**Background**

Warehouses that move palletised goods between production, floor stores and low racks want this work done without a driver, in aisles shared with people on foot. They need a laser-guided driverless electric pallet stacker. We are a small truck builder whose trade is plate work and welding.

**Goals**

- Carry 2,000 kg with its centre 600 mm from the fork heels.
- Carry 1,500 mm long carriers, evenly loaded to 1,200 kg.
- Set pallets on rack beams 2,200 mm above the floor.
- Laden, travel at 1 m/s or more and lift at 90 mm/s or more.
- Work 7 hours at a mean draw of 900 W, and top up unattended between jobs.
- Let a person on foot drive and lift by hand when automation is off.
- Last 60,000 full-load lifts to the top.

**Constraints**

- Pallets are 1,200 by 800 mm and entered from the short side. Their two openings are 100 mm high, 227.5 mm wide and 145 mm apart, and open to the floor.
- With the forks down, pass a 2,200 mm doorway. Length at most 3,100 mm, width at most 1,050 mm.
- Unladen mass with battery at most 1,650 kg, for the goods lifts.
- The sites' supply is 24 V.
- Indoors on level concrete, 5 to 40 °C, with dust.
- ISO 3691-4 for driverless trucks; EN 1175 for the electrics.
- 200 trucks a year. Works cost at most €45,000 each; tooling at most €150,000 in all.
- Steel comes from stockholders in ordinary structural grades; we can't order special rollings.

---

### What the pallet and the doorway fix

The pallet leaves 100 mm of height, so the lowered forks top out at 90. Each fork is 185 wide and the pair measures 570 across, inside the 600 between the pallet's outer blocks.

A pallet on a 2,200 beam needs fork tops at 2,300, a lift of 2,210. The doorway is only 2,200 high. These figures, with the 2 t, settle the layout.

| Choice | Alternative | Why it loses |
|---|---|---|
| Wheeled arms under the forks | Counterbalanced truck, axle under the mast | The load hangs 756 mm ahead. A 1,650 kg truck needs its centre of mass 2,000 × 756 / 1,650 = 916 mm behind the axle, and the body is only 935 long there |
| Two-stage mast | Single stage | The carriage's upper roller starts at 460, so the mast stands 460 + 36 + 2,210 = 2,706 high |
| Battery across the truck | Battery lengthwise | It is 788 by 212, so the truck grows from 2,791 to 3,367 |
| Lead-acid battery | Lithium | The mass limit allows 280 kg of lead, and the cost aim favours it |
| Rails in a structural grade | Hard rolled mast section | A special rolling, which we can't order |

The load axle stands at x = -853 and the rated load's centre at -705. The load is thus 148 mm inside the wheelbase.

### Forks that close over the arms

Each fork is a folded 8 mm channel with two 20 mm spars, which sweep up into the heels. Where the 40 mm radius begins, the spars alone see 9.81 kN × 560 mm / 28,200 mm³ = 195 MPa; I estimate 215 in the radius. No seam lies there. The forks come down over the 114 wide arms with 7.5 a side.

The forks are 1,700 long for the long carriers. Beyond the spars, the channel beside the load-wheel slot sees 340 kg × 9.81 × 425 mm / 16,000 mm³, about 90 MPa.

### Lifting twice as far as the rams

Two rams push the inner mast 1,250 mm. Leaf chains over its sheaves raise the carriage 2,500, so the fork tops reach 2,590. The ram tubes stand still on the chassis, and no pressure hose has to move.

With the carriage at an estimated 176 kg and the inner mast at 154, the rams push (2 × 2,176 + 154) × 9.81 = 44 kN. Two 40 mm plungers have 2,513 mm², which gives 176 bar against the pump's 200. Its 7.6 l/min moves them at 50 mm/s and the forks at 100.

The rollers decide the rails. On the outer rail each takes 19.6 kN × (719 + 2 × 76) / (2 × 384) = 22 kN: 719 is from load to chain, 76 from sheave axis to ram. With the carriage's weight it is about 24 kN. The line pressure is 0.418 √(24,000 × 210,000 / (42 × 35.8)), about 760 MPa. S355 goes on flowing at about 820, so the margin is thin.

### One driven wheel, steered

A 2.8 kW motor stands on the steering axis and drives the wheel through 53/17 × 40/6 = 20.8:1. Rolling at 2% of 3,470 kg takes 680 N, or 78 N m at the wheel; 220 are rated. The 16 N m brake gives 2.9 kN at the tyre, and stops the laden truck from 1.2 m/s in about 0.9 m plus reaction, if the dusty floor gives that much grip. The front scanner's field is 3 m.

Turning the wheel on the spot at its 900 kg rating takes about 8.8 kN × 0.7 × 17.5 mm = 108 N m. The steering motor gives 200 through its 50:1 reducer and an 18:90 mesh. A four-point slewing ring carries the wheel load. A sprung caster 500 mm across from the drive steadies the other side.

### Eyes, stops and a hand tiller

The navigation lidar stands on top, at 1,986. It sees over the lowered mast; the raised mast shades its fork side. A safety scanner looks through a slot in the bumper, and a smaller scanner hangs in each flank. Stop buttons on both sides and on the control box feed a safety controller, which drops the main contactor, the inverter's torque and the brake coil. The tiller only gives commands, so its column stays light.

Copper strips on top meet an overhead charging contact. Their own contactor keeps them dead while the truck moves.

### Making 200 a year

The tooling budget goes into nine small mouldings for the controls. The large covers are formed over wooden tools, since moulds of that size would use it up.

| Pieces | Material | Process, and what it asks of the shape |
|---|---|---|
| Chassis, carriage, forks | S355 | Laser or plasma cut, bent, welded; flat plates |
| Mast rails | S355 flats | Sawn, welded into channels, milled inside; rollers picked to the section |
| Bumper; control box | S235; DC01 | Laser cut, folded |
| Ram tubes; rods | S355; hardened shaft steel | Sawn from honed tube and ground rod |
| Sheaves, pins, spacers | C45 | Turned |
| Spur gears, steering pinion | 16MnCr5 | Hobbed, case-hardened |
| Steering gear | 42CrMo4 | Plasma-cut ring, turned and hobbed |
| Gear case | Grey iron | Sand cast round two cores, machined from three sides |
| Hood, lid, cowl | ABS | Thermoformed, 3 mm, with draft |
| Tiller shells and controls | PA6-GF30, PC-ABS | Injection moulded, drafted |

Motors, bevel pair, bearings, slewing ring, pump pack, battery, scanners and controllers are bought.

### Leads that follow the motion

The fork sensors' leads run over the sheaves beside the chains, from the fixed mast to the carriage, so their length suits every height. The traction motor's cables hang in a loop that takes ±90° of steering. Door leads hang in loops at the hinge.

### Building and servicing

1. Weld the rails and mill them inside. Weld the chassis with the outer mast and grind the toes at the tie's foot; fit bogies and caster.
2. Raise the gear case from below; lower both motors in from above.
3. Lower in the rams. Slide the carriage into the inner mast from below, then lower both into the outer mast.
4. Fit power panel, pump and battery, then tiller, bumper, covers and control box.

The battery slides out sideways on acetal runners. Its lid comes off with two knobs. A load wheel is changed without a press, because each axle is tight in one link only.

### Verdicts

- **2,000 kg at 600 mm:** not shown yet. The forks' 215 MPa stand against a yield of 345, but the roller tracks' 760 against 820 leave 7%, on estimated weights and without the mast's lean. The rollers' highest load has to be worked out before release; if it is too much, they must be wider and the rails with them. Side stability at full lift, and the rails under a load set off centre, are to be tested.
- **Long carriers:** met; 1,700 mm forks for 1,500 mm carriers, about 90 MPa against a yield of 355. The price is that the tips stick out 500 behind a 1,200 mm pallet, and racks need that room. Without it the tips could tip over the pallet behind, so the navigation computer must refuse every place, in racks or on the floor, whose map entry shows less than 550 behind the pallet; that rule isn't in the model yet. With automation off nothing refuses them, so whoever drives by hand must first check that the 550 are there. That leaves the hazard open: the buyer has to be asked for stops or marks at such places.
- **2,200 beams:** met in height; setting down with the mast's lean is to be tried. The pallet's underside reaches 2,490. The fork tips sink an estimated 70 under full load, which leaves 2,420.
- **Speeds:** met by calculation; 1.2 m/s against 1, as the motor's 2,200 rpm would give 1.27, and 100 mm/s against 90.
- **7 hours:** missed. 24 V × 315 Ah × 0.8 / 900 W = 6.7 h to 80% discharge. Topping up between jobs has to cover the rest. The missing 250 Wh take about 8 minutes at 100 A, losses included. A battery worn to 80% of its capacity lacks 6,300 - 4,840 = 1,460 Wh, so the job plan must keep about 45 minutes free for a charging stop, and more in the cold. The sites have yet to say whether they can spare them; if not, the battery must be larger.
- **Unattended charging; hand driving:** both provided; to be tested.
- **60,000 lifts:** to be tested. The seam at the foot of the mast tie is the weak spot, at an estimated 80,000 to 200,000 as welded. A break there could drop the load, so the low figure has to reach 60,000 × 2.5 = 150,000: the factor of 1.35 on stress that EN 1993-1-9 sets where a break is grave is about 2.5 in life. The seam's toes are therefore ground out with a burr. That is commonly worth 1.3 on stress, or 1.3³ = 2.2 in life, and brings the low figure to 176,000.
- **Pallet entry:** met in size; 10 mm to spare in height, 15 at the outer blocks. Whether the truck steers that closely is to be tested.
- **Doorway, length, width:** met; 1,986 of 2,200, 2,791 of 3,100, and 948 of 1,050 over the side stop buttons.
- **Mass:** met on an estimate of 1,470 kg against 1,650; to be weighed.
- **24 V:** met on the truck, with twelve 2 V cells and 24 V devices. Charging takes about 12 × 2.4 = 28.8 V; whether the sites' supply reaches that is to be asked, or a charger must be added.
- **Stock steel:** met; the structure is S355 and S235. The rails' channel is 102 by 60 and 15 thick, while stock channels of that height have flanges about 50 wide and 8.5 thick. Each rail is therefore welded up from 16 mm flats, one of 70 between two of 60, which makes 16 + 70 + 16 = 102. The seams go through the full thickness, and the channel is then milled inside to 15, since the rollers pass 3 mm from the web and need true tracks. The seams' life and the tracks' straightness are to be tested.
- **Floor, dust, 5 to 40 °C:** to be tested.
- **ISO 3691-4:** missed when the forks lead. Only the fork sensors and the flank scanners, which are ordinary laser scanners, watch that way. Safety scanners must cover the full width of truck and load on that side, and the load must ride high enough for them to see under it; their places, that height and the speed forks first have to be worked out. The rest is to be tested.
- **EN 1175:** to be tested.
- **€45,000, €150,000 and 200 a year:** not costed, nor are the shop's hours counted; both have to be worked out before release. Lead-acid cells, formed covers and flat plate serve them; the welded and milled rails raise the works cost, and so will the safety scanners still to be added.

The mast leans about 1.8° at the carriage under full load, and this stays open. Setting pallets down at that angle is to be tried on a rack; if it fails, the rails must be deeper, for which the length limit leaves 309 mm. The outer rails are estimated at up to 195 MPa, with higher peaks at the toes of the knee and the tie.

### Blind behind the forks

The model that follows has only the ordinary flank scanners and the fork sensors on that side, and no safety scanner. This holds up release.

design.py (build123d, millimetres) builds the pieces and their assembly, and ends with product, the parts list, where each made piece names the folder of its shop programs. Part 1 of 6:

FILE: design.py
"""Laser-guided pallet stacker, 2 t. +x points to the bumper, the forks to -x; the mast's load side is x = 0."""
import functools
import math

from build123d import *


SIDES, WASHER_T = (-1, 1), 1.6
PITCH = {3: 0.5, 4: 0.7, 5: 0.8, 6: 1, 8: 1.25, 10: 1.5, 12: 1.75, 16: 1.5}
CLEAR = {3: 3.4, 4: 4.5, 5: 5.5, 6: 6.6, 8: 9, 10: 11, 12: 13.5, 16: 17.5}
PRESS, LIGHT_PRESS = 0.03, 0.012  # interference of pins and roller bearings, and of ball bearings (k5, N7)
SHEET_BREAK, PLATE_BREAK = 0.3, 0.5  # chamfers on the cut edges that a hand meets, made at the bench and on the mill
CLINCH_HOLE, SHIM_T = 8.7, 0.5  # for M6 clinch nuts and standoffs; shims to DIN 988 are picked at assembly

# Chassis
BODY, FRAME_T, SILL, FRAME_TOP, FRAME_NOSE, SKIRT_TOP = 410, 12, 38, 790, 512, 360
INSIDE = BODY - FRAME_T
BAY_X, BAY_TOP, BAY_FLOOR, BASE_T, CAP_NOTCH = (152, 426), 698, 103, 25, (150, 765)
WALL_T, REAR_WALL_X = 10, 195
FRONT_WALL = BAY_X[1] + WALL_T
ARM_Z, ARM_T, ARM_W, ARM_HEAD, ARM_SLOT, SLOT_FLOOR = 28, 50, 114, 150, 101, 108
ARM_ROOT_X, ARM_ROOT_Y = 185, (50, 285)  # the arm has spread to this width where the base plate begins
KNEE_Y, KNEE_T, KNEE_TOP, CAP_T = 393, 20, 903, 10
AXLE_X, BOGIE_Z, BOGIE_HALF, LOAD_WHEEL_D, LOAD_WHEEL_W, LINK_T = -853, 53, 57, 85, 75, 8
BOGIE_W, AXLE_END_D, BUSH_FLANGE, BOGIE_SHIM_T = 95, 16, 1.5, 1.2  # the shims are picked to the slot as it is cut
WAYS_Z, HOSE_Y, PLUS_Y, MINUS_Y, SIGNAL_Y, HARNESS_Y = 728, 110, 185, 260, 340, 272  # cable ways over the battery
BATTERY_LOCKS, CARRIER_WAY = [(s * 60, 665) for s in SIDES], (478, -8)
PANEL_T, PANEL_Y, PANEL_TOP, PANEL_TABS = 2, 397.5, 685, (40, 90)
BATTERY_X, BATTERY_HALF, BATTERY_H, EYE_Z = (210, 422), 394, 574, PANEL_TOP - 30
RUNNER_X, RUNNER_W, RUNNER_T, RUNNER_SCREW_Y = (240, 392), 40, 6, (-330, 0, 330)
BATTERY_Z = BAY_FLOOR + RUNNER_T
LID_BAR_Y, LID_SCREW_X = 175, 315
PLUG_HOLES = [(s * 61, 745) for s in SIDES]

# Mast
MAST, MAST_TOP, RAIL_W = 405, 1750, 102
RAIL_H, RAIL_T, RAIL_GAP, FLAT_T = 60, 15, 4, 16  # a rail is a 70 flat between two of 60, milled inside from 16 to 15
INNER, INNER_FOOT = MAST - RAIL_H - RAIL_GAP, 40
CHEEK_Y, CHEEK_T = INNER - RAIL_H - RAIL_GAP, 15
ROLLER_Z, ROLLER_D, ROLLER_W = (76, 460), 71.6, 42  # the rollers come in steps of 0.2, and are picked to the rail as it is milled; the tracks stay unpainted
PAD_D, PAD_T, PAD_SHIM_T, PAD_PLAY = 22, 10, 1, 0.25  # side guidance, in the ends of the roller stubs
PAD_SEAT = ROLLER_W + PAD_SHIM_T + PAD_T + PAD_PLAY - (RAIL_H - RAIL_T)
PAYLOAD, LOAD_CENTRE, STEERING_LOCK = 2000, 600, 90
STROKE = 1250  # of the rams; the forks go twice as far
OVERRUN, SHOULDER_Z, STOP_X = 5, 290, 82  # the carriage's shoulders meet their stops so far past the stroke
RAM_X, RAM_Y, RAM_D, RAM_BORE, ROD_D = 152, 330, 60, 50, 40
FOOT_H, FOOT_SPIGOT, PORT_Z, PORT_FACE, SEAL_T, GUIDE_H = 85, 8, 48, 27, 1.5, 28
STOP_TUBE_L, TIP_H, BALL_SEAT_H, BAND = 120, 36, 8, (8, 17.7)
TUBE_TOP = FOOT_H + FOOT_SPIGOT + GUIDE_H + STOP_TUBE_L + STROKE
COLLAR_D, COLLAR_H, BLEED_Z, GLAND_D, GLAND_HEAD = 70, 42, 30, 56, 20
HEAD_Z, HEAD_T, HEAD_GUSSET_Y = 1725, 25, 290
ROD_L = HEAD_Z - BALL_SEAT_H - TIP_H - GUIDE_H - FOOT_SPIGOT - FOOT_H - BAY_FLOOR
CHAIN_Y, SHEAVE_X, SHEAVE_Z, SHEAVE_R, SHEAVE_Y, SHEAVE_GAP = 230, 76, 1650, 62, 226.5, 39
SHEAVE_HOLE, SHEAVE_PIN_D, SHEAVE_NECK_D, SHEAVE_PIN_HEAD = 40.02, 39.98, 40.07, (43, 3)  # H7 in the cheeks; the pin is g6, and tight under its head
CHAIN_KEEPER_Z = SHEAVE_Z + SHEAVE_R + 15
PIN_KEEPER_Z, PIN_KEEPER_T, PIN_SPACER_T = SHEAVE_Z + 31, 4, 3.5  # a washer on a spacer laps over the head of each sheave pin
CHAIN_TREAD, CABLE_TREAD = (2.5, 26.5), (28.5, 34)  # across the sheave; a BL544 chain is 22.8 over its pins
TIE_X, TIE_Y, BRACKET_Z, BRACKET_T, LUG_Z, ANCHOR_LUG_T = 219, 395, 1430, 25, 200, 20
BRACKET_TOE, BRACKET_SNIP = MAST - RAIL_H + 8, 7  # the bracket's toe leaves a land for its seam on the rail's flange, and clears the tie's seam
BRACKET_EDGE = (116, 120)  # at the ram and at the chain: it falls back from the inner mast's lower web, which bows toward it under load
WIRE_X, WIRE_BOX, NOZZLE_L, WIRE_TAB_Z = 62, (72, 80, 90), 18, 520  # height encoder
WIRE_BOX_HOLES = [(s * 47, 0) for s in SIDES]
CHEEK_SCREWS = [(122, z) for z in (1558, 1630, 1702)]
LEG_Y, LEG_W, LEG_D, LEG_FOOT, LEG_TOP, LEG_REACH, POST_Z = 385, 40, 50, 908, 1417, 340, (995, 1165, 1335)
LEG_X, LEG_WALL, ARM_OUTLET_X = RAIL_W + 0.5, 4, 230
STATION_Z, STATION_DEPTH, STATION_SCREWS, STATION_BUTTONS = (1150, 1340), 28, (1164, 1326), (1295, 1243, 1197)
BUTTON_L, RELIEF_D = 45, 25  # the side buttons reach into the leg with their contacts
GUARD_X, GUARD_T, GUARD_HALF, GUARD_TOP = REAR_WALL_X + WALL_T, 4, 345, 1418
GUARD_STRIP, GUARD_STRIP_T, GUARD_STRIP_FOOT = 20, 15, 842  # behind the pane's edges; they leave a slot of 8 to the rams
GUARD_LEADS, GUARD_WAY = [(s * 270, 1345) for s in SIDES], (HARNESS_Y, 1225)
GUARD_LOW, GUARD_HIGH = [(y, 806) for y in (-260, 0, 260)], [(y, 1446) for y in (-170, 170)]

# Carriage and forks
FACE_X, FACE_T, HEEL, FORK_L, FORK_W, FORK_Y, FORK_TOP, FORK_FOOT, FORK_T = -45, 25, 60, 1700, 185, 192.5, 90, 25, 8
FORK_TIP = FACE_X - HEEL - FORK_L
FORK_BEND, SPAR_T, ROOT_X, ROOT_R = 12, 20, -220, 40  # from ROOT_X on, the spars rise through the fork's skin and sweep up into the heels
SPAR_END, HEEL_TOP, FORK_LEAD = -715, 525, 5  # the forks come down over the arms with 7.5 a side, and a lead-in
SPAR_Y, SPAR_TOP = FORK_W / 2 - FORK_T - SPAR_T, FORK_TOP - FORK_T - FORK_BEND
NOSE_X, NOSE_Z, PALLET_SENSOR_Z, FORK_WIRE = FORK_TIP + 25, 66, 130, (FORK_Y - SPAR_Y + 2.1, FORK_TOP - FORK_T - 2.1)  # the lead lies in the corner of skin and spar

# Drive bay
DRIVE_X, DRIVE_Y, WHEEL_D, WHEEL_W, RIM_D = 597, -215, 230, 70, 180
WHEEL_Z = WHEEL_D / 2
SPUR_M, SPUR_TEETH, BEVEL_TEETH, STEER_M, STEER_TEETH = 2, (17, 53), (6, 40), 3, (18, 90)
SPUR_C, STEER_C = SPUR_M * sum(SPUR_TEETH) / 2, STEER_M * sum(STEER_TEETH) / 2
SPUR_PHASE = 180 / SPUR_TEETH[1] - 90
BEVEL_M, BEVEL_PRESSURE, BEVEL_SPIRAL, BEVEL_SPAN = 3.3, 24, 35, (46, 66)  # the teeth's ends, as radii of the crown wheel
TAPERS = {30204: (20, 47, 14, 12, 15.25), 30205: (25, 52, 15, 13, 16.25), 30207: (35, 72, 17, 15, 18.25)}  # ISO 355: d, D, B, C, T
CASE_TOP, CASE_FACE, PAN_FLOOR, NECK_SEAT, CASE_FLOOR, CUP_SEAT, SEAL_SEAT = 290, 110, 246, 196, 56, 38, 27
NECK_B, NECK_C, NECK_T = TAPERS[30204][2:]
CROWN_HUB = (CUP_SEAT + TAPERS[30207][4], CUP_SEAT + TAPERS[30207][4] + 48)
COVER_SHIM_T = 1  # the crown's shim sets the backlash, 0.1 to 0.15; the cover's makes up for it and sets the preload
COVER_SEAT = CROWN_HUB[1] + TAPERS[30205][4] + COVER_SHIM_T - CASE_FACE
SHAFT_END = CROWN_HUB[1] + TAPERS[30205][2] - 0.75  # short of the cone's face, so that the end washer clamps the stack
DRUM_D, REGISTER_D, COVER_PCD, WHEEL_PCD, SHAFT_WAY = 172, 146, 159, 80, 50
LID_TOP, MOTOR_Z, MOTOR_D, MOTOR_H, MOTOR_PCD, BRAKE_PCD, MOTOR_EAR_T = 315, 318, 150, 235, 165, 112, 10
CARRIER_Z, CARRIER_T, RING_SEAT, RING_D, RING_PCD, STEER_PILOT = 339, 25, 5, (180, 223, 262), (202, 243), 70
CARRIER_TOP = CARRIER_Z + CARRIER_T
SEAM_GAP, SEAM_RELIEF = 230, 5  # behind the slewing ring the carrier stands off the bulkhead, so that this seam stays 65 from the ring's seat
INNER_BOLT_ANGLES, DOG_ANGLES, DOG_H, OVERTRAVEL = (35, 145, 195, 345), (245, 295), 25, 5
DOWEL_X, BREATHER_R, BREATHER_ANGLE, DRAIN_R, CROWN_KEY_Z, CROWN_KEY_L = 105, 82.5, 70, 55, 80, 40
KEEPER_R, KEEPER_T, NECK_BORE, LEAD_IN = 34, 6, 43, 0.8
CASE_NOSE, KEEPER_SEAT_D, KEEPER_SEAT_DEPTH = 24, 88, 3  # both faces are machined: the nose clears the shaft's flange by 2
LEVEL_AT, LEVEL_D, LEVEL_PLUG_L = (0, 139, 268), 14, 10  # filled to this hole, the spur wheel dips
CASTER_X, CASTER_Y, CASTER_H, CASTER_D, CASTER_TRAIL, CASTER_SHIM_T = 560, 285, 240, 140, 30, 2
PUMP_X, PUMP_Y, TANK_D, WEB_Y, GUSSET_Y = 610, 122, 140, 35, 368
POWER_PLATE_T = 10
POWER_FACE = FRONT_WALL + POWER_PLATE_T
POWER_PLATE_HOLES = [(y, z) for y in (66, 346) for z in (440, 690)]
INVERTER_AT, STEER_BOX_AT, FUSE_AT, JUNCTION_AT = (275, 598), (128, 610), (128, 512), (-105, 560)
CONTACTORS_AT, BRANCH_FUSES_AT = [(y, 440) for y in (118, 206, 294)], [(112, 396), (206, 396), (300, 396), (275, 492)]
BRANCH_FUSES = ("Steering fuse", "Pump fuse", "Charge fuse", "Control fuse")
JUNCTION, SOCKETS, SOCKET_L, HARNESS_SOCKET = (220, 110, 40), [91 - 26 * k for k in range(8)], 12, (-15, 25)
FOOT_X, FOOT_Y = 718, 110

# Bumper
BUMPER_T, BUMPER_Z, BUMPER_LID_T, SLOT_Z, NOTCH = 6, (40, 260), 4, (76, 122), 32
BUMPER_PLAN = [(BAY_X[1] + 2, BODY), (790, BODY), (930, 270), (986, 150)]
BUMPER_SCREWS = [(555, 105), (555, 224)]
SCANNER_X, SCANNER_Y, SCANNER_Z, SOCKET_AT = 665, 408, 66, (755, 112)
SCANNER_EARS = [(SCANNER_X + s * 48, 135) for s in SIDES]
CRADLE_X, CRADLE_HOLES = 864, [(s * 36, z) for s in SIDES for z in (150, 200)]

# Hood. A row is a sloping section: its height at the rear, its fall, its nose and its half width.
SKIN_T, HOOD_REAR, HOOD_CENTRE, HOOD_FULLNESS, HOOD_FOOT, HOOD_TOP, HOOD_SLOPE, SEAM = 3, 437, 400, 4.5, 250, 830, 11, 235
HOOD_LOWER = [(230, 0, 808, 393), (285, 0.04, 808, 393), (340, 0.08, 808, 393), (395, 0.12, 807.5, 393), (450, 0.16, 806, 393), (505, 0.205, 803.5, 393),
              (555, 0.25, 800, 393), (600, 0.29, 795.5, 393), (640, 0.33, 791, 393), (670, 0.355, 787.5, 393), (695, 0.38, 784, 393), (713, 0.397, 781, 393),
              (727, 0.41, 779, 393), (737, 0.42, 777.5, 393), (745, 0.425, 776.5, 393), (752, 0.43, 775.5, 393)]
HOOD_CREASE = [(757, 0.43, 776, 394), (762, 0.43, 779, 396), (767, 0.425, 779.5, 396.5)]
HOOD_UPPER = [(774, 0.405, 777.5, 396.5), (783, 0.365, 773, 395.5), (794, 0.31, 765, 392), (806, 0.26, 755, 384), (816, 0.225, 745, 372),
              (824, 0.205, 734, 356), (HOOD_TOP, math.tan(math.radians(HOOD_SLOPE)), 722, 338)]
BROW_LOWER = [(695, 0.47, 792, 396.5), (715, 0.47, 789, 396.5), (735, 0.47, 786, 396.5), (750, 0.45, 783, 396.5), (763, 0.43, 780, 396.5)]
BROW_REAR, BROW_Z, RECESS_X = 675, (603, 630), 748
BROW_RETURN = 315  # along the hood's slope: behind the recess panel the underside ends here, clear of the motor's cables as they swing with the steering
SMILE_R = (SEAM ** 2 + (BROW_Z[1] - BROW_Z[0]) ** 2) / (2 * (BROW_Z[1] - BROW_Z[0]))
SLOPE = Plane((HOOD_REAR, 0, HOOD_TOP), x_dir=(math.cos(math.radians(HOOD_SLOPE)), 0, -math.sin(math.radians(HOOD_SLOPE))),
              z_dir=(math.sin(math.radians(HOOD_SLOPE)), 0, math.cos(math.radians(HOOD_SLOPE))))
HOOD_SEAT, HOOD_FALL = 259, 1.5  # the top flange lies flat so far out, and falls beyond for draft
HOOD_SCREWS, BROW_SCREWS, COWL_SCREWS = [(45, 248), (165, 248)], [(259, -70), (259, 70)], [(130, -200), (130, 200)]  # on the slope
HOOD_FRAME_T, HOOD_FRAME_HOLES = 4, [(s * y, 772) for s in SIDES for y in (100, 240)]
COWL_H, PLINTH_TOP, LID_REAR, LID_Z, TRAY_H = 46, 905, 217, (791, 829), 42
LID_NOTCH = [(413, 46), (413, 68), (FRONT_WALL, 101)]  # clears the plinth on each side of its slot, so that the lid lifts off by hand
COWL_SLOT, FILLER_T, FILLER_SCREWS = 100, 2, (802, 818)  # the cowl slides forward off the tiller's column
TRAY_Z = LID_Z[1] + 0.17  # room for the scatter of the two formed sheets

# Tiller
TILLER_X, DECK_Z, COLUMN_TOP, FORK_BASE_Z, COLUMN_PCD = 485, 778, 885, 908, 72
COLUMN_R, DRAG_Z, STOP_D, STOP_DEPTH, TURN_PIN_Z, SWITCH_ANGLE = 45, 838, 10, 22, 9, 310
PIVOT, ARM_LEAN, HEAD_LEAN, ARM_L, TILLER_SWING, TILLER_TURN = (-20, 988), 20, 42, 200, 60, 90
YOKE_GAP, YOKE_T, BAR_T, BAR_W, SHELL_PEG = 40, 6, 10, 36, (6, 938)
STOP_R, STOP_ANGLE, STRUT_R, STRUT_ANGLE, STRUT_TOP, STRUT_Y = 27, 250, 32, 120, 172, 12.5
YOKE_HALF, SHELL_T, SHELL_GAP, LIMITER_L = YOKE_GAP / 2 + YOKE_T, 3, 0.2, 4
BOSS_HALF, PIN_HALF, CLIP_GROOVE = YOKE_GAP / 2 - SHIM_T - 0.1, YOKE_HALF + 4, (12, YOKE_HALF + 0.2, YOKE_HALF + 1.55)  # the shims are picked to the welded yoke; groove to DIN 6799
SWITCH_GAP, SWITCH_L, STRUT_PIN_L, STRUT_PIN_HEAD = 1, 34, 20, (13, 5)  # the brake switch is set with a feeler; it is assured to 1.6
SPINDLE_END, SPINDLE_FLAT, SENSOR_HUB_D, SENSOR_SCREW_Z = 752, (9, 12), 34, 757.5
SLEEVE_SCREWS = {-1: [(-9, 98), (-9, 150)], 1: [(-9, 80), (-9, 116)]}
HEAD_WALL, HEAD_END, HEAD_PLATE_T, THROTTLE_U, BELLY_U = 3.5, 258, 4, 234, 218
HEAD_SCREWS, GRIP_SCREWS = [(s * 28, u) for s in SIDES for u in (68, 126)], [(s * x, u) for s in SIDES for x, u in ((194, 135), (115, 233.5))]
THROTTLE_SCREWS, THROTTLE_SEAT, THROTTLE_FOOT = [(s * 15, THROTTLE_U - 28) for s in SIDES], 20, 2.5
BELLY_TRAVEL, BELLY_SWITCH_H, BUTTERFLY_SOCKET, BUTTERFLY_SEAT = 4, 8, 10, 12.5
BELLY_PIVOT, BELLY_SWING, BELLY_PIN_D, BELLY_LUG_X, BELLY_REST = (250, 30.5), 6, 5, 28.5, (227, 40.5)  # along the head and under it
BELLY_RIB = BELLY_PIVOT[0] + (HEAD_END + BELLY_SWITCH_H - BELLY_PIVOT[0]) * math.cos(math.radians(BELLY_SWING)) + (BELLY_PIVOT[1] + 7.5) * math.sin(math.radians(BELLY_SWING))
POD_H, SHIELD_H, HORN_D = 24, 2, 34
BLEND_R, ROOT_FILLET, SHUT_OFF = 2, 0.9, 3.5  # inside corners between walls and at the roots of bosses and ribs; the lean of an open end, where the mould's halves shut
THROTTLE_HOLE, BELLY_HOLE, WELL_FLOOR = 11, 12.4, 4
ROCKERS, HORN_AT, HORN_H = [(s * 76, 146) for s in SIDES], (0, 168), 39

# Control box
BOX_X, BOX_Z, BOX_T, DOOR_X, DOOR_HALF, BAND_Z = (TIE_X, 360), (1422, MAST_TOP), 2, 384, 376, (1488, 1615)
BOX_SCREWS = [(s * 350, z) for s in SIDES for z in (1475, 1705)]
CONTROL_Z, SCREEN = 1550, (168, 118)
CONTROLS = {"Buzzer": -268, "Stop button": -218, "Key switch": -165, "Start button": -120, "Reset button": 120, "Mode switch": 160, "Lamp button": 200}
FAN_AT, FAN_PITCH, LAMP_AT, HINGE_Z, LOCK_AT = (298, 1581), 71.5, (295, 1688), (1447, 1712), (310, 1600)
LIDAR_AT, LIDAR_Z, LIDAR_POST_R, LIDAR_PLATE_T, BEACON_AT, ANTENNA_AT = (262, -186), 1838, 42, 8, (262, -10), (260, 335)
CHARGE_X, CHARGE_Y, CHARGE_Z, STRIP_Y, STRIP_T = (190, 544), (112, 286), 1835, (157, 241), 6
CHARGE_FEET = [(x, y) for x in (275, 320) for y in (160, 238)]
INSULATOR_SCREWS, STRIP_SCREW_X, TERMINAL_X = [(x, sum(CHARGE_Y) / 2) for x in (208, 380, 520)], (240, 375, 508), 425
BUSH_D, BUSH_L, LUG_T, CONE_WASHER_T = 18, 12.5, 3, 1.5
TOP_GLANDS, FLOOR_GLANDS = [(335, -95), (335, 75), (335, 112)], [(305, -325), (250, 325), (285, 325), (320, 325), (285, 285)]
BACK_X, BACK_T, RAIL_Z, RAIL_SCREWS, ROOF_BAR_T, CHARGE_BRACKET_T = TIE_X + BOX_T, 4, 1672, (-300, 305), 5, 4
COMPUTER_AT, BOARD_AT, BOARD, STANDOFF_L = (150, 1520), (-200, 1520), (140, 90), 12
BOARD_HOLES = [(s * (BOARD[0] / 2 - 5), t * (BOARD[1] / 2 - 5)) for s in SIDES for t in SIDES]
BOARD_PLUGS = {"supply": (-45, 34), "bus": (-12, 34), "outputs": (35, 34), "inputs": (0, -34)}
FASCIA_T, DOOR_SWING = 1.5, 120
PANEL_HOLE = 22.5  # IEC 60947-5-1


# ---------------------------------------------------------------- drawing aids

CUT, KEEP = Mode.SUBTRACT, Mode.INTERSECT
UP, DOWN, FORE, AFT = (0, 0, 1), (0, 0, -1), (1, 0, 0), (-1, 0, 0)
SITS = (Align.CENTER, Align.CENTER, Align.MIN)


def side(y):
    """For a sketch in x and z, whose thickness runs from y toward -y."""
    return Location(Plane.XZ.offset(-y))


def cross(x):
    """For a sketch in y and z, whose thickness runs from x toward +x."""
    return Location(Plane.YZ.offset(x))


def facing(point, way, across=None):
    return Location(Plane(point, x_dir=across, z_dir=way))


def polar(r, angle, centre=(0, 0)):
    return centre[0] + r * math.cos(math.radians(angle)), centre[1] + r * math.sin(math.radians(angle))


def ring(pcd, count, first=0, centre=(0, 0)):
    return [polar(pcd / 2, first + 360 * k / count, centre) for k in range(count)]


def square(a, b, centre=(0, 0)):
    return [(centre[0] + s * a / 2, centre[1] + t * b / 2) for s in SIDES for t in SIDES]


def both(half, flip=0):
    """Half an outline and its mirror image; flip is the coordinate that changes sign."""
    return [*half, *[tuple(-v if k == flip else v for k, v in enumerate(c)) for c in reversed(half)]]


def outline(*corners):
    """A face through corners (u, v) or (u, v, radius)."""
    points, runs = [Vector(c[0], c[1]) for c in corners], []
    for k, c in enumerate(corners):
        p = points[k]
        a, b = (points[k - 1] - p).normalized(), (points[(k + 1) % len(points)] - p).normalized()
        if len(c) > 2 and c[2]:
            half = math.acos(a.dot(b)) / 2
            runs.append((p + a * (c[2] / math.tan(half)), p + (a + b).normalized() * (c[2] / math.sin(half) - c[2]), p + b * (c[2] / math.tan(half))))
        else:
            runs.append((p,))
    edges = []
    for run, after in zip(runs, runs[1:] + runs[:1]):
        if len(run) == 3:
            edges.append(Edge.make_three_point_arc(*run))
        if (after[0] - run[-1]).length > 1e-6:
            edges.append(Edge.make_line(run[-1], after[0]))
    face = Face(Wire(edges))
    return face if face.normal_at().Z > 0 else -face


def oblong(u0, u1, v0, v1, r=0):
    return outline((u0, v0, r), (u1, v0, r), (u1, v1, r), (u0, v1, r))


def folded(path, t, r):
    """The section of bent sheet: one face runs along path, the metal lies to its left, r is the inside radius."""
    points = [Vector(*p) for p in path]
    normals = [Vector(0, 0, 1).cross(b - a).normalized() for a, b in zip(points, points[1:])]
    near, far = [], []
    for k, p in enumerate(points):
        m, n = normals[max(k - 1, 0)], normals[min(k, len(normals) - 1)]
        q, turn = p + (m + n) * (t / (1 + m.dot(n))), m.cross(n).Z
        radii = (0, 0) if abs(turn) < 1e-9 else (r + t, r) if turn > 0 else (r, r + t)
        near.append((p.X, p.Y, radii[0]))
        far.append((q.X, q.Y, radii[1]))
    return outline(*near, *reversed(far))


def circles(points, d, mode=CUT):
    with Locations(*points):
        Circle(d / 2, mode=mode)


def block(x0, x1, y0, y1, z0, z1, mode=Mode.ADD):
    with Locations(((x0 + x1) / 2, (y0 + y1) / 2, (z0 + z1) / 2)):
        Box(abs(x1 - x0), abs(y1 - y0), abs(z1 - z0), mode=mode)


def pegs(points, way, d, length, mode=Mode.ADD):
    with Locations(*[facing(p, way) for p in points]):
        Cylinder(d / 2, length, align=SITS, mode=mode)


def bores(points, way, d, depth):
    pegs(points, way, d, depth, CUT)


def drilled(points, way, d, depth):
    """Blind holes that end in a drill's point."""
    with Locations(*[facing(p, way) for p in points]):
        add(spun((0, 0), (d / 2, 0), (d / 2, depth), (0, depth + 0.3 * d)), mode=CUT)


def tapped(points, way, d, depth):
    """Blind threads, with the tap drill three pitches deeper."""
    bores(points, way, d, depth)
    drilled(points, way, round(d - PITCH[d] + 0.01, 1), depth + 3 * PITCH[d])


def sunk(points, way, d):
    """Countersinks for ISO 10642 heads."""
    with Locations(*[facing(p, way) for p in points]):
        Cone(1.12 * d, d / 2, 0.62 * d, align=SITS, mode=CUT)


def led_in(points, way, d, size=LEAD_IN):
    """Chamfers at the mouths of bores."""
    with Locations(*[facing(p, way) for p in points]):
        Cone(d / 2 + size, d / 2, size, align=SITS, mode=CUT)


def lifted(points, z=0):
    return [(u, v, z) for u, v in points]


def spun(*profile):
    """A solid of revolution about z through corners (r, z)."""
    return Solid.revolve(Plane.XZ * outline(*profile), 360, Axis.Z)


def turn(*profile):
    revolve(Plane.XZ * outline(*profile), Axis.Z)


def push(plane, face, start, end, mode=Mode.ADD):
    """Extrudes a face that is drawn on plane, from start to end along its normal."""
    extrude(plane.offset(start) * face, amount=end - start, dir=plane.z_dir, mode=mode)


def creases(part, inside=True):
    """The edges along which two faces meet in an inside corner, or else in an outside one."""
    met, found = {}, ShapeList()
    for face in part.faces():
        for edge in face.edges():
            normal = face.normal_at(edge @ 0.5)
            if edge in met and met[edge].cross(normal).dot(edge % 0.5) * (1 if inside else -1) > 0.2:
                found.append(edge)
            met[edge] = normal
    return found


def deburred(blank, t, size=SHEET_BREAK, but=lambda edge: False):
    """A piece cut from sheet of thickness t, with its outline and openings chamfered on both faces."""
    with BuildPart() as p:
        add(blank)
        cut = [e for e in creases(p.part, inside=False) if e.geom_type in (GeomType.LINE, GeomType.CIRCLE) and not e.is_closed and abs(e.length - t) > 0.001]
        chamfer([e for e in cut if not but(e)], size)
    return p.part


def gear(module, teeth, backlash):
    """Involute teeth, 20 degrees, with one tooth on +x."""
    pitch = module * teeth / 2
    base, tip, root = pitch * math.cos(math.radians(20)), pitch + module, pitch - 1.25 * module
    involute = lambda r: math.degrees(math.sqrt((r / base) ** 2 - 1) - math.acos(base / r))
    half = lambda r: math.degrees((math.pi * module / 2 - backlash) / (2 * pitch)) + involute(pitch) - involute(max(r, base))
    start = max(base, root + 0.3 * module)
    radii = [start + (tip - start) * f for f in (0, 0.15, 0.4, 0.7, 1)]
    edges = []
    for k in range(teeth):
        a, step = 360 * k / teeth, 360 / teeth
        at = lambda r, turn_by: Vector(*polar(r, a + turn_by))
        edges += [Edge.make_line(at(root, -half(start)), at(start, -half(start))), Edge.make_spline([at(r, -half(r)) for r in radii]),
                  Edge.make_three_point_arc(at(tip, -half(tip)), at(tip, 0), at(tip, half(tip))),
                  Edge.make_spline([at(r, half(r)) for r in reversed(radii)]), Edge.make_line(at(start, half(start)), at(root, half(start))),
                  Edge.make_three_point_arc(at(root, half(start)), at(root, step / 2), at(root, step - half(start)))]
    return Face(Wire(edges))


def bevel_flanks(teeth, mate, addendum, dedendum, thickness, hand):
    """One tooth of a spiral bevel gear about z, with the apex at the origin. Sizes are in modules.
    Gives the cone angles from root to tip, and a function for the direction of a point on a flank at a distance from the apex."""
    pitch, cone = math.atan2(teeth, mate), math.hypot(teeth, mate) / 2
    base, root, tip = math.asin(math.sin(pitch) * math.cos(math.radians(BEVEL_PRESSURE))), pitch - math.atan(dedendum / cone), pitch + math.atan(addendum / cone)
    involute = lambda g: math.acos(math.cos(g) / math.cos(base)) / math.sin(base) - math.acos(math.tan(base) / math.tan(g)) if g > base else 0

    def way(g, flank, distance):
        twist = hand * math.tan(math.radians(BEVEL_SPIRAL)) * math.log(2 * distance / sum(BEVEL_SPAN)) / math.sin(pitch)
        return Vector(*polar(math.sin(g), math.degrees(twist + flank * (thickness / teeth + involute(pitch) - involute(g)))), math.cos(g))

    return [root + (tip - root) * k / 6 for k in range(7)], way


# Patterns that two pieces share
RAM_SEATS = [(RAM_X, s * RAM_Y) for s in SIDES]
RUNNER_SCREWS = [(x, y) for x in RUNNER_X for y in RUNNER_SCREW_Y]
RING_BOLTS, DOG_BOLTS = ([polar(RING_PCD[0] / 2, a) for a in angles] for angles in (INNER_BOLT_ANGLES, DOG_ANGLES))
INNER_BOLTS, BREATHER_AT = RING_BOLTS + DOG_BOLTS, polar(BREATHER_R, BREATHER_ANGLE)
OUTER_BOLTS = ring(RING_PCD[1], 6)
CASE_DOWELS = [(s * DOWEL_X, 0) for s in SIDES]
KEEPER_HOLES = [polar(KEEPER_R, a) for a in (25, 155, 205, 335)]
KEEPERS = [(u, SPUR_C + v) for u, v in KEEPER_HOLES]
COVER_BOLTS, WHEEL_BOLTS, MOTOR_BOLTS, BRAKE_BOLTS = ring(COVER_PCD, 6), ring(WHEEL_PCD, 5, 90), ring(MOTOR_PCD, 4, 45), ring(BRAKE_PCD, 3, 90)
STEER_AT = (DRIVE_X, DRIVE_Y + STEER_C)
STEER_BOLTS, PUMP_BOLTS, CASTER_BOLTS = square(78, 78), square(124, 124), square(105, 80)
INVERTER_HOLES, STEER_BOX_HOLES, COMPUTER_HOLES = square(130, 150), square(100, 100), square(220, 90)
CONTACTOR_HOLES, FUSE_HOLES, BRANCH_HOLES, JUNCTION_HOLES = ([(-u, 0), (u, 0)] for u in (32, 52, 34, JUNCTION[0] / 2 + 8))
BACK_TAPS = [(y, RAIL_Z) for y in RAIL_SCREWS] + square(220, 90, COMPUTER_AT)
COLUMN_BOLTS, YOKE_BOLTS, SENSOR_BOLTS = ring(COLUMN_PCD, 4, 45), ring(32, 4, 45), [(-36, 0), (36, 0)]
TURN_STOPS = [polar(COLUMN_PCD / 2, s * (TILLER_TURN + math.degrees(math.asin(STOP_D / (COLUMN_PCD / 2))))) for s in SIDES]
STOP_PIN, SWITCH_AT, STRUT_FOOT = polar(STOP_R, 90 - STOP_ANGLE, PIVOT), polar(STOP_R, 90 - SWITCH_ANGLE, PIVOT), polar(STRUT_R, 90 - STRUT_ANGLE, PIVOT)
STRUT_HEAD, NECK = polar(STRUT_TOP, 90 - ARM_LEAN, PIVOT), polar(ARM_L, 90 - ARM_LEAN, PIVOT)
LIDAR_POSTS, LIDAR_BOLTS = ring(2 * LIDAR_POST_R, 3), ring(100, 3, 60)
FAN_HOLES = square(FAN_PITCH, FAN_PITCH)


# ---------------------------------------------------------------- hood and covers

def hood_point(row, angle):
    z, fall, nose, half = row
    c, s = math.cos(math.radians(angle)), math.sin(math.radians(angle))
    r = (abs(c) ** HOOD_FULLNESS + abs(s) ** HOOD_FULLNESS) ** (-1 / HOOD_FULLNESS)
    x = HOOD_CENTRE + (nose - HOOD_CENTRE) * r * c
    return Vector(x, half * r * s, z - fall * (x - HOOD_REAR))


def hood_body(rows, wall=0):
    """The hood as one solid through its rows, or with a wall the room inside its flanks."""
    sections = []
    for k, row in enumerate(rows):
        points = []
        for angle in range(-90, 91, 6):
            here = hood_point(row, angle)
            along = (hood_point(row, angle + 0.1) - hood_point(row, angle - 0.1)).normalized()
            rise = sum(((hood_point(rows[b], angle) - hood_point(rows[a], angle)).normalized() for a, b in ((k - 1, k), (k, k + 1)) if a >= 0 and b < len(rows)), Vector())
            out, normal = along.cross(Vector(row[1], 0, 1)).normalized(), along.cross(rise).normalized()
            points.append(here - out * (wall / out.dot(normal)))
        sections.append(Wire([Edge.make_spline(points, parameters=list(range(len(points)))), Edge.make_line(points[-1], points[0])]))
    return Solid.make_loft(sections)


@functools.cache
def hood(wall=0, draft=0):
    """draft: the slope, in degrees, that the forming tool has on the flange's seat."""
    with BuildPart() as p:
        add(hood_body(HOOD_LOWER + HOOD_CREASE + HOOD_UPPER, wall))
        roof = [(y, (HOOD_SEAT - y) * math.tan(math.radians(fall)) - wall) for y, fall in ((SEAM - 25, draft), (HOOD_SEAT, 0), (450, HOOD_FALL))] + [(450, 50)]
        push(Plane(SLOPE.origin, x_dir=SLOPE.y_dir, z_dir=SLOPE.x_dir), outline(*both(roof)), -100, 400, CUT)
    return p.part


def hood_side(s):
    with BuildPart() as p:
        add(hood())
        block(HOOD_REAR, 900, s * SEAM, s * 450, HOOD_FOOT, 900, KEEP)
        add(hood(SKIN_T), mode=CUT)
        bores([SLOPE.from_local_coords((u, s * v, 1)) for u, v in HOOD_SCREWS], -SLOPE.z_dir, 8, SKIN_T + 2)
    return p.part


def make_near_hood():
    return hood_side(-1)


def make_far_hood():
    return hood_side(1)


def smile(grow=0):
    """The cone whose underside is the brow's lip; it widens to the rear, for draft."""
    return facing((780, 0, BROW_Z[0] + SMILE_R), AFT, UP) * spun((0, -120), (SMILE_R + grow - 6, -120), (SMILE_R + grow + 9, 180), (0, 180))


@functools.cache
def brow_body(wall=0):
    with BuildPart() as p:
        add(hood_body([(z, fall, nose + 0.08 * wall, half) for z, fall, nose, half in BROW_LOWER] + HOOD_UPPER, wall))  # the sheet is drawn thinner toward the lip
        if wall:
            split(bisect_by=SLOPE.offset(-wall), keep=Keep.BOTTOM)
        push(Plane.XY, outline(*both([(BROW_REAR - 20, SEAM + 15), (820, SEAM + 4)], 1)), 500, 900, KEEP)
        add(smile(-0.9 * wall), mode=KEEP)
        lip = p.faces().filter_by(GeomType.CONE)[0]
        fillet(lip.edges().sort_by(Axis.X)[-1], 8 - wall)
    return p.part


def make_brow():
    with BuildPart() as p:
        add(brow_body())
        block(BROW_REAR, 900, 1 - SEAM, SEAM - 1, 500, 900, KEEP)
        add(brow_body(SKIN_T), mode=CUT)
        push(SLOPE, oblong(0, BROW_RETURN, -SEAM, SEAM), -200, -100, CUT)
        bores([SLOPE.from_local_coords((u, v, 1)) for u, v in BROW_SCREWS], -SLOPE.z_dir, 8, SKIN_T + 2)
    return p.part


def recess_panel_blank():
    edge = [(q.X - 1, q.Z, 400) for q in (hood_point(row, 31.5) for row in HOOD_LOWER[4:11:2])]
    brow_clearance = Pos(0, BROW_Z[0] + SMILE_R) * Face(Wire.make_circle(SMILE_R + 4))
    with BuildPart() as p:
        push(Plane.XY, folded([(810, SEAM - 0.5), (RECESS_X - 2, SEAM - 0.5), (RECESS_X - 2, 0.5 - SEAM), (810, 0.5 - SEAM)], 2, 2), BUMPER_Z[1] + 3, BROW_Z[1] - 5)
        push(Plane.XZ, outline((700, 200), (799, 200), *edge, (766, 640), (700, 640)), -300, 300, KEEP)
        push(Plane.YZ, brow_clearance & oblong(8 - SEAM, SEAM - 8, 500, 700), RECESS_X - 5, RECESS_X + 1, CUT)
        push(Plane.YZ, oblong(-50, 50, BROW_Z[0] - 14, BROW_Z[1], 5), RECESS_X - 5, RECESS_X + 1, CUT)  # air slot under the lip
    return p.part


def make_recess_panel():
    return deburred(recess_panel_blank(), 2)


def make_panel_foot():
    with BuildPart() as p:
        push(Plane.XZ, folded([(FOOT_X - 14, CARRIER_TOP), (RECESS_X - 2, CARRIER_TOP), (RECESS_X - 2, CARRIER_TOP + 90)], 2, 2), -25, 25)
        bores([(FOOT_X, 0, CARRIER_TOP)], UP, CLEAR[8], 2)
    return p.part


@functools.cache
def cowl_body(wall=0):
    """On the hood's slope; the plinth under the tiller is level."""
    level = Plane(SLOPE.to_local_coords(Vector(TILLER_X, 0, PLINTH_TOP - wall)), x_dir=SLOPE.to_local_coords(Vector(FORE) + SLOPE.origin),
                  z_dir=SLOPE.to_local_coords(Vector(UP) + SLOPE.origin))
    rim = lambda rear, nose, half, r: outline((rear, -half, 30 - wall), (nose, -half, r), (nose, half, r), (rear, half, 30 - wall))
    with BuildPart() as p:
        slant = lambda run: wall * math.hypot(1, run / (COWL_H + 10)) - wall * run / (COWL_H + 10)
        loft([Plane.XY.offset(-10 - wall) * rim(-4 + slant(29), 290 - slant(36), 338 - slant(52), 130 - 0.7 * wall),
              Plane.XY.offset(COWL_H - wall) * rim(25 + slant(29), 254 - slant(36), 286 - slant(52), 100 - 0.7 * wall)], ruled=True)
        fillet(p.edges().group_by(Axis.Z)[-1], 12 - wall)
        with BuildSketch(level):
            add(outline((-52 + wall, -88 + wall, 35 - wall), (100 - wall, -88 + wall, 70 - wall), (100 - wall, 88 - wall, 70 - wall), (-52 + wall, 88 - wall, 35 - wall)))
        plinth = extrude(amount=-90, taper=-12, mode=Mode.PRIVATE)
        add(plinth.fillet(8 - wall, plinth.faces().sort_by(Axis.Z)[-1].edges()))
        split(bisect_by=Plane.XY.offset(-10 - wall), keep=Keep.TOP)
    return p.part


COWL_EYE = SLOPE.to_local_coords(Vector(TILLER_X, 0, PLINTH_TOP + 1))


def cowl_slot():
    return oblong(-70, COWL_EYE.X, -COWL_SLOT / 2, COWL_SLOT / 2, 7)


def make_cowl():
    with BuildPart() as p:
        add(cowl_body())
        split(bisect_by=Plane.XY.offset(0.4), keep=Keep.TOP)
        add(cowl_body(SKIN_T), mode=CUT)
        bores([COWL_EYE], SLOPE.to_local_coords(Vector(DOWN) + SLOPE.origin), 50, SKIN_T + 2)
        push(Plane.XY, cowl_slot(), 0, 100, CUT)
        bores(lifted(COWL_SCREWS, COWL_H), DOWN, CLEAR[6], SKIN_T)
    return p.part


def make_cowl_filler():
    """Closes the cowl's slot behind the tiller, and stays on the column."""
    back, half = -COLUMN_R - FILLER_T, COWL_SLOT / 2 - 1.5
    with BuildPart() as p:
        push(Plane.XZ, folded([(-3, PLINTH_TOP), (back, PLINTH_TOP), (back, FILLER_SCREWS[0] - 9)], FILLER_T, FILLER_T), -half, half)
        push(Plane.XY, outline(*both([(10, half - 8), (-3, half - 8), (-11, half), (-11, half + 5), (10, half + 5)], 1)), PLINTH_TOP - FILLER_T, PLINTH_TOP, CUT)
        bores([(0, 0, PLINTH_TOP)], DOWN, 50, FILLER_T)
        bores([(back, 0, z) for z in FILLER_SCREWS], FORE, CLEAR[5], FILLER_T)
    return p.part


@functools.cache
def lid_body(wall=0):
    rise, shoulder, back = LID_Z[1] - LID_Z[0] + 10, 49, 8
    end, flank = (wall * (math.hypot(rise, run) - run) / rise for run in (back, shoulder))
    with BuildPart() as p:
        loft([Plane.XY.offset(LID_Z[0] - 10 - wall) * oblong(LID_REAR - 2 + end, 520, flank - 407, 407 - flank, 50 - wall),
              Plane.XY.offset(LID_Z[1] - wall) * oblong(LID_REAR - 2 + back + end, 512, flank + shoulder - 407, 407 - shoulder - flank, 40 - wall)], ruled=True)
        fillet(p.edges().group_by(Axis.Z)[-1], 12 - wall)
    return p.part


def lid_notch(s):
    (x, inner), corner, mouth = LID_NOTCH
    return outline(*[(u, s * v, *r) for u, v, *r in ((x, inner, 8), (*corner, 20), mouth, (FRONT_WALL, inner))])


def make_battery_lid():
    """With its two knobs out, it is tipped up at the front and drawn off to the side."""
    with BuildPart() as p:
        add(lid_body())
        block(0, FRONT_WALL, -450, 450, LID_Z[0], 900, KEEP)
        add(lid_body(SKIN_T), mode=CUT)
        for s in SIDES:
            push(Plane.XY, lid_notch(s), LID_Z[1] - SKIN_T, LID_Z[1], CUT)
        bores([(LID_SCREW_X, s * LID_BAR_Y, LID_Z[1]) for s in SIDES], DOWN, 8, SKIN_T)
    return p.part


@functools.cache
def tray_body(wall=0):
    rim, well = 1.08 * wall, 0.78 * wall  # level offsets that leave the sloping walls as thick as the top
    with BuildPart() as p:
        extrude(Plane.XY.offset(-10) * oblong(-86 + rim, 86 - rim, -346 + rim, 346 - rim, 36 - rim), amount=TRAY_H + 10 - wall, taper=16)
        extrude(Plane.XY.offset(SKIN_T - wall) * oblong(-36 - well, 36 + well, -280 - well, 280 + well, 20 + well), amount=TRAY_H, taper=-16, mode=CUT)
        fillet(p.edges().group_by(Axis.Z)[-1], 7 - wall)
        fillet(p.faces().filter_by(Plane.XY).sort_by(Axis.Z)[1].edges(), 4 + wall)
    return p.part


def make_lid_tray():
    with BuildPart() as p:
        add(tray_body())
        split(bisect_by=Plane.XY, keep=Keep.TOP)
        add(tray_body(SKIN_T), mode=CUT)
        bores([(0, s * LID_BAR_Y, 0) for s in SIDES], UP, 8, SKIN_T)
    return p.part


def make_hood_frame():
    """Under the hood's top flanges, on their slope."""
    top = -SKIN_T
    wall = [SLOPE.to_local_coords(Vector(FRONT_WALL, 0, z)) for z in (756, 800)]
    corner = wall[0] + (wall[1] - wall[0]) * ((top - wall[0].Z) / (wall[1].Z - wall[0].Z))
    with BuildPart() as p:
        push(Plane.XZ, folded([(272, top), (corner.X, top), (wall[0].X, wall[0].Z)], HOOD_FRAME_T, 5), -HOOD_SEAT, HOOD_SEAT)
        push(Plane.XY, outline(*both([(-20, HOOD_SEAT), (205, HOOD_SEAT, 20), (245, 215, 20), (272, 90, 20)], 1)), -100, 10, KEEP)
        push(Plane.XY, outline((-20, -72), (130, -72, 15), (130, 72, 15), (-20, 72)), -100, 10, CUT)
        bores(lifted([(u, s * v) for u, v in HOOD_SCREWS for s in SIDES] + BROW_SCREWS + COWL_SCREWS, top), DOWN, CLINCH_HOLE, HOOD_FRAME_T)
        bores([SLOPE.to_local_coords(Vector(FRONT_WALL, y, z)) for y, z in HOOD_FRAME_HOLES], SLOPE.to_local_coords(Vector(FORE) + SLOPE.origin), CLEAR[8], HOOD_FRAME_T)
    return p.part


def frame_blank():
    with BuildPart() as p:
        with BuildSketch():
            add(outline((RAIL_W, SILL), (BAY_X[1], SILL), (BAY_X[1], BAY_FLOOR), (BAY_X[0], BAY_FLOOR, 15), (BAY_X[0], BAY_TOP, 15), (BAY_X[1], BAY_TOP, 15),
                        (BAY_X[1], SKIRT_TOP + 2, 12), (FRAME_NOSE, SKIRT_TOP + 2), (FRAME_NOSE, FRAME_TOP, 55),
                        (CAP_NOTCH[0], FRAME_TOP), (*CAP_NOTCH, 8), (RAIL_W, CAP_NOTCH[1])))
        extrude(amount=FRAME_T)
    return p.part


def side_frame(s):
    with BuildPart() as p:
        add(frame_blank())
        outer = p.faces().sort_by(Axis.Z)[0 if s > 0 else -1]
        fillet([e for e in outer.edges() if e.center().X > FRAME_NOSE - 20 or e.center().Y > FRAME_TOP - 1], 10)
        in_notch = lambda q: q.X < CAP_NOTCH[0] + 1 and q.Y > CAP_NOTCH[1] - 1
        clamped = lambda edge: in_notch(edge.center()) or edge.distance_to((BAY_X[1], BAY_FLOOR - BASE_T, edge.center().Z)) < 1  # these are broken at the bench
        add(deburred(frame_blank(), FRAME_T, PLATE_BREAK, but=clamped), mode=KEEP)
        add(deburred(frame_blank(), FRAME_T), mode=KEEP)
    return p.part


def make_near_frame():
    return side_frame(-1)


def make_far_frame():
    return side_frame(1)

def make_frame_cap():
    """Fills the notch between the side frame and the mast."""
    with BuildPart() as p:
        with BuildSketch():
            add(outline((RAIL_W + 0.5, 765.5), (149.5, 765.5, 8), (149.5, FRAME_TOP + 0.5), (205, FRAME_TOP + 0.5), (180, 826, 8), (RAIL_W + 0.5, 820)))
        extrude(amount=CAP_T)
    return p.part


def battery_panel_blank():
    """Stands on two tabs and hooks over the rim of the battery's tray; drawn about the middle of the opening, with its face on z = 0."""
    half, bend = (BAY_X[1] - BAY_X[0]) / 2 - 3, 2 * PANEL_T
    with BuildPart() as p:
        with BuildSketch():
            add(outline(*both([(half, BAY_FLOOR, 12), (half, PANEL_TOP - 50, 10), (half - 32, PANEL_TOP - bend, 10)])))
            for s in SIDES:
                add(oblong(s * PANEL_TABS[0], s * PANEL_TABS[1], BAY_FLOOR - 10, BAY_FLOOR + 5, 2))
            with Locations((0, EYE_Z)):
                SlotOverall(28, 20, rotation=90, mode=CUT)
        extrude(amount=-PANEL_T)
        push(Plane.YZ, folded([(PANEL_TOP - 10, -18), (PANEL_TOP, -18), (PANEL_TOP, 0), (PANEL_TOP - 10, 0)], PANEL_T, PANEL_T), -60, 60)
    return p.part


def make_battery_panel():
    on_hook = lambda edge: edge.center().Y > PANEL_TOP - 11 and abs(edge.center().X) < 61
    return deburred(battery_panel_blank(), PANEL_T, but=on_hook)


# ---------------------------------------------------------------- bumper

SLOT_END = polar(25, -45, BUMPER_PLAN[1])


def bumper_band_blank():
    """Closes the scanning slot below."""
    with BuildPart() as p:
        push(Plane.XY, folded(both([SLOT_END, *BUMPER_PLAN[2:]], 1)[::-1], BUMPER_T, 8), BUMPER_Z[0], SLOT_Z[0])
    return p.part


def make_bumper_band():
    return deburred(bumper_band_blank(), BUMPER_T)


def bumper_blank():
    plan = both(BUMPER_PLAN, 1)[::-1]
    with BuildPart() as p:
        push(Plane.XY, folded(plan, BUMPER_T, 8), BUMPER_Z[0], SKIRT_TOP)
        push(Plane.XZ, outline((400, 0), (1000, 0), (1000, BUMPER_Z[1]), (765, BUMPER_Z[1]), (620, 284, 300), (FRAME_NOSE + 8, 310, 35), (FRAME_NOSE + 2, SKIRT_TOP), (400, SKIRT_TOP)), -450, 450, KEEP)
        push(Plane.XY, outline(*both([polar(30, 225, SLOT_END), polar(30, 45, SLOT_END), (1050, SLOT_END[1])], 1)), 0, SLOT_Z[1], CUT)
        block(950, 1000, -NOTCH, NOTCH, SLOT_Z[0], 165, CUT)
        block(950, 1000, -NOTCH, NOTCH, 225, 300, CUT)
        push(Plane.XZ, oblong(SCANNER_X - 36, SCANNER_X + 36, SCANNER_Z - 4, SCANNER_Z + 92, 6), -450, 450, CUT)
        for s in SIDES:
            for points, d in ((BUMPER_SCREWS, CLEAR[10]), (SCANNER_EARS, 5), ([SOCKET_AT], 16)):
                bores([(x, s * BODY, z) for x, z in points], (0, -s, 0), d, BUMPER_T)
    return p.part


def make_bumper():
    return deburred(bumper_blank(), BUMPER_T)


def make_bumper_lid():
    hood_edge = [(q.X, q.Y, 60) for q in (hood_point((0, 0, 813, 398), a) for a in (55, 48, 41, 35))]
    with BuildPart() as p:
        with BuildSketch():
            add(outline(*both([(640, BODY), *[(x, y, 14) for x, y in BUMPER_PLAN[1:]]], 1)))
            add(folded(both(BUMPER_PLAN, 1)[::-1], BUMPER_T, 8), mode=CUT)
            add(outline(*both([(600, 394), *hood_edge, (805, SEAM - 3), (RECESS_X - 6, SEAM - 3)], 1)), mode=CUT)
            add(oblong(958, 1000, -NOTCH, NOTCH), mode=CUT)
        extrude(amount=BUMPER_LID_T)
    return p.part


def bumper_floor_blank():
    """Stiffens the band under the scanning slot."""
    with BuildPart() as p:
        with BuildSketch():
            add(outline(*both([(770, BODY), *[(x, y, 14) for x, y in BUMPER_PLAN[1:]]], 1)))
            add(folded(both(BUMPER_PLAN, 1)[::-1], BUMPER_T, 8), mode=CUT)
        extrude(amount=BUMPER_LID_T)
    return p.part


def make_bumper_floor():
    return deburred(bumper_floor_blank(), BUMPER_LID_T)


def scanner_guard(s):
    with BuildPart() as p:
        push(Plane.YZ, folded([(441, 136), (441, 170), (BODY, 170), (BODY, 52), (441, 52)], 2, 2), 595, 778)
        push(Plane.XZ, oblong(SCANNER_X - 36, SCANNER_X + 36, SCANNER_Z - 2, SCANNER_Z + 92, 4), -BODY - 2, -BODY, CUT)
        push(Plane.XZ, Pos(SCANNER_X + 58, 128) * Face(Wire.make_circle(22)), -445, -437, CUT)
        bores([(SOCKET_AT[0], BODY, SOCKET_AT[1])], (0, 1, 0), 26, 2)
        if s < 0:
            mirror(about=Plane.XZ, mode=Mode.REPLACE)
    return p.part


def make_near_scanner_guard():
    return scanner_guard(-1)


def make_far_scanner_guard():
    return scanner_guard(1)


def make_scanner_cradle():
    with BuildPart() as p:
        with BuildSketch():
            add(outline(*both([(52, 134, 6), (52, 215), (80, BUMPER_Z[1] - BUMPER_LID_T - 10), (80, BUMPER_Z[1] - BUMPER_LID_T)])))
            circles(CRADLE_HOLES, CLEAR[5])
        extrude(amount=BUMPER_T)
    return p.part


# ---------------------------------------------------------------- tiller shells

TILLER = Pos(TILLER_X, 0, 0)
ARM = Plane((PIVOT[0], 0, PIVOT[1]), x_dir=(0, 1, 0), z_dir=(math.cos(math.radians(ARM_LEAN)), 0, -math.sin(math.radians(ARM_LEAN))))  # across, along, underside
HEAD = Plane((NECK[0], 0, NECK[1]), x_dir=(0, 1, 0), z_dir=(math.cos(math.radians(HEAD_LEAN)), 0, -math.sin(math.radians(HEAD_LEAN))))
BAR = Plane((PIVOT[0], 0, PIVOT[1]), x_dir=ARM.z_dir, z_dir=(0, -1, 0))  # underside, along, near side
HEAD_ROWS = [(-30, 34, -36, 34), (10, 40, -38, 36), (50, 62, -42, 44), (95, 74, -41, 44), (140, 62, -38, 38), (180, 48, -34, 33), (215, 38, -29, 29), (262, 37, -26, 26)]


def drafted(face, start, end, angle=2):
    """A sketch drawn from the parting along z, and narrowing as it goes."""
    return extrude(Pos(0, 0, start) * face, amount=end - start, taper=angle, mode=Mode.PRIVATE)


def post_of(d, z0, z1, draft=0.7, r=0):
    """A moulded boss or its hole, widening from z0, where its edge has the radius r, to z1."""
    return spun((0, z0), (d / 2, z0, r), (d / 2 + abs(z1 - z0) * math.tan(math.radians(draft)), z1), (0, z1))


def round_bosses(room, *sets, draft=0.7):
    """The room inside a shell, less its bosses and the fillets at their roots. A set: places, diameter, and height of the tips."""
    bosses = [(Vector(*point), d, tip) for points, d, tip in sets for point in points]
    at_root = lambda q: any(math.hypot(q.X - at.X, q.Y - at.Y) < d / 2 + 1 and q.Z > tip + 1 for at, d, tip in bosses)
    with BuildPart() as p:
        add(room)
        add([Pos(at) * post_of(d, tip, 60, draft) for at, d, tip in bosses], mode=CUT)
        fillet([e for e in creases(p.part, inside=False) if at_root(e @ 0.5)], ROOT_FILLET)
    return p.part


def well_bores(points, floor, bore, head):
    """Inside a BuildPart: wells in bosses, with as large a radius at the floor as the screw's head leaves room for."""
    add([Pos(u, v) * post_of(bore, floor, 60, r=(bore - head) / 2) for u, v in points], mode=CUT)


def screw_wells(points, seat, floor, bore, hole, skin):
    """Cups that reach from the skin down to a seat, for the heads of screws."""
    for u, v in points:
        add(Pos(u, v) * post_of(bore + 5, seat, 60) & skin)
        add(Pos(u, v) * post_of(bore, seat + floor, 60), mode=CUT)
    bores(lifted(points, seat), UP, hole, floor)


def foot_body(wall=0):
    """Half of the cover round the tiller's yoke, seen from the near side."""
    with BuildPart() as p:
        add(drafted(offset(outline((-46, 860), (50, 860), (50, 1000, 45), (-22, 1068, 44), (-88, 1020, 44), (-46, 915, 60)), -wall, kind=Kind.INTERSECTION, mode=Mode.PRIVATE), SHELL_GAP, 48 - wall, 3.1))
        fillet([e for e in p.edges().group_by(Axis.Z)[-1] if e.center().Y > 870], 20 - wall)
    return p.part


def foot_shell(s):
    with BuildPart() as p:
        add(foot_body())
        add(foot_body(SHELL_T), mode=CUT)
        screw_wells([PIVOT], PIN_HALF, LIMITER_L - 0.1, 12, 8.2, foot_body())
        add(Pos(*SHELL_PEG) * (post_of(7.5, YOKE_GAP / 2 + 1, 46) - post_of(3.8, YOKE_GAP / 2 + 1, 48 - SHELL_T, -0.7)))
        add(drafted(oblong(-100, 100, 800, FORK_BASE_Z + 1.7), 0, 50), mode=CUT)
        add(drafted(outline((PIVOT[0] - 17, 1100), (PIVOT[0] - 17, 1021), (19, 999), (29, 955), (100, 955), (100, 1100)), 0, 36), mode=CUT)
        if s > 0:
            mirror(about=Plane.XY, mode=Mode.REPLACE)
    return p.part


def make_near_foot_shell():
    return foot_shell(-1)


def make_far_foot_shell():
    return foot_shell(1)
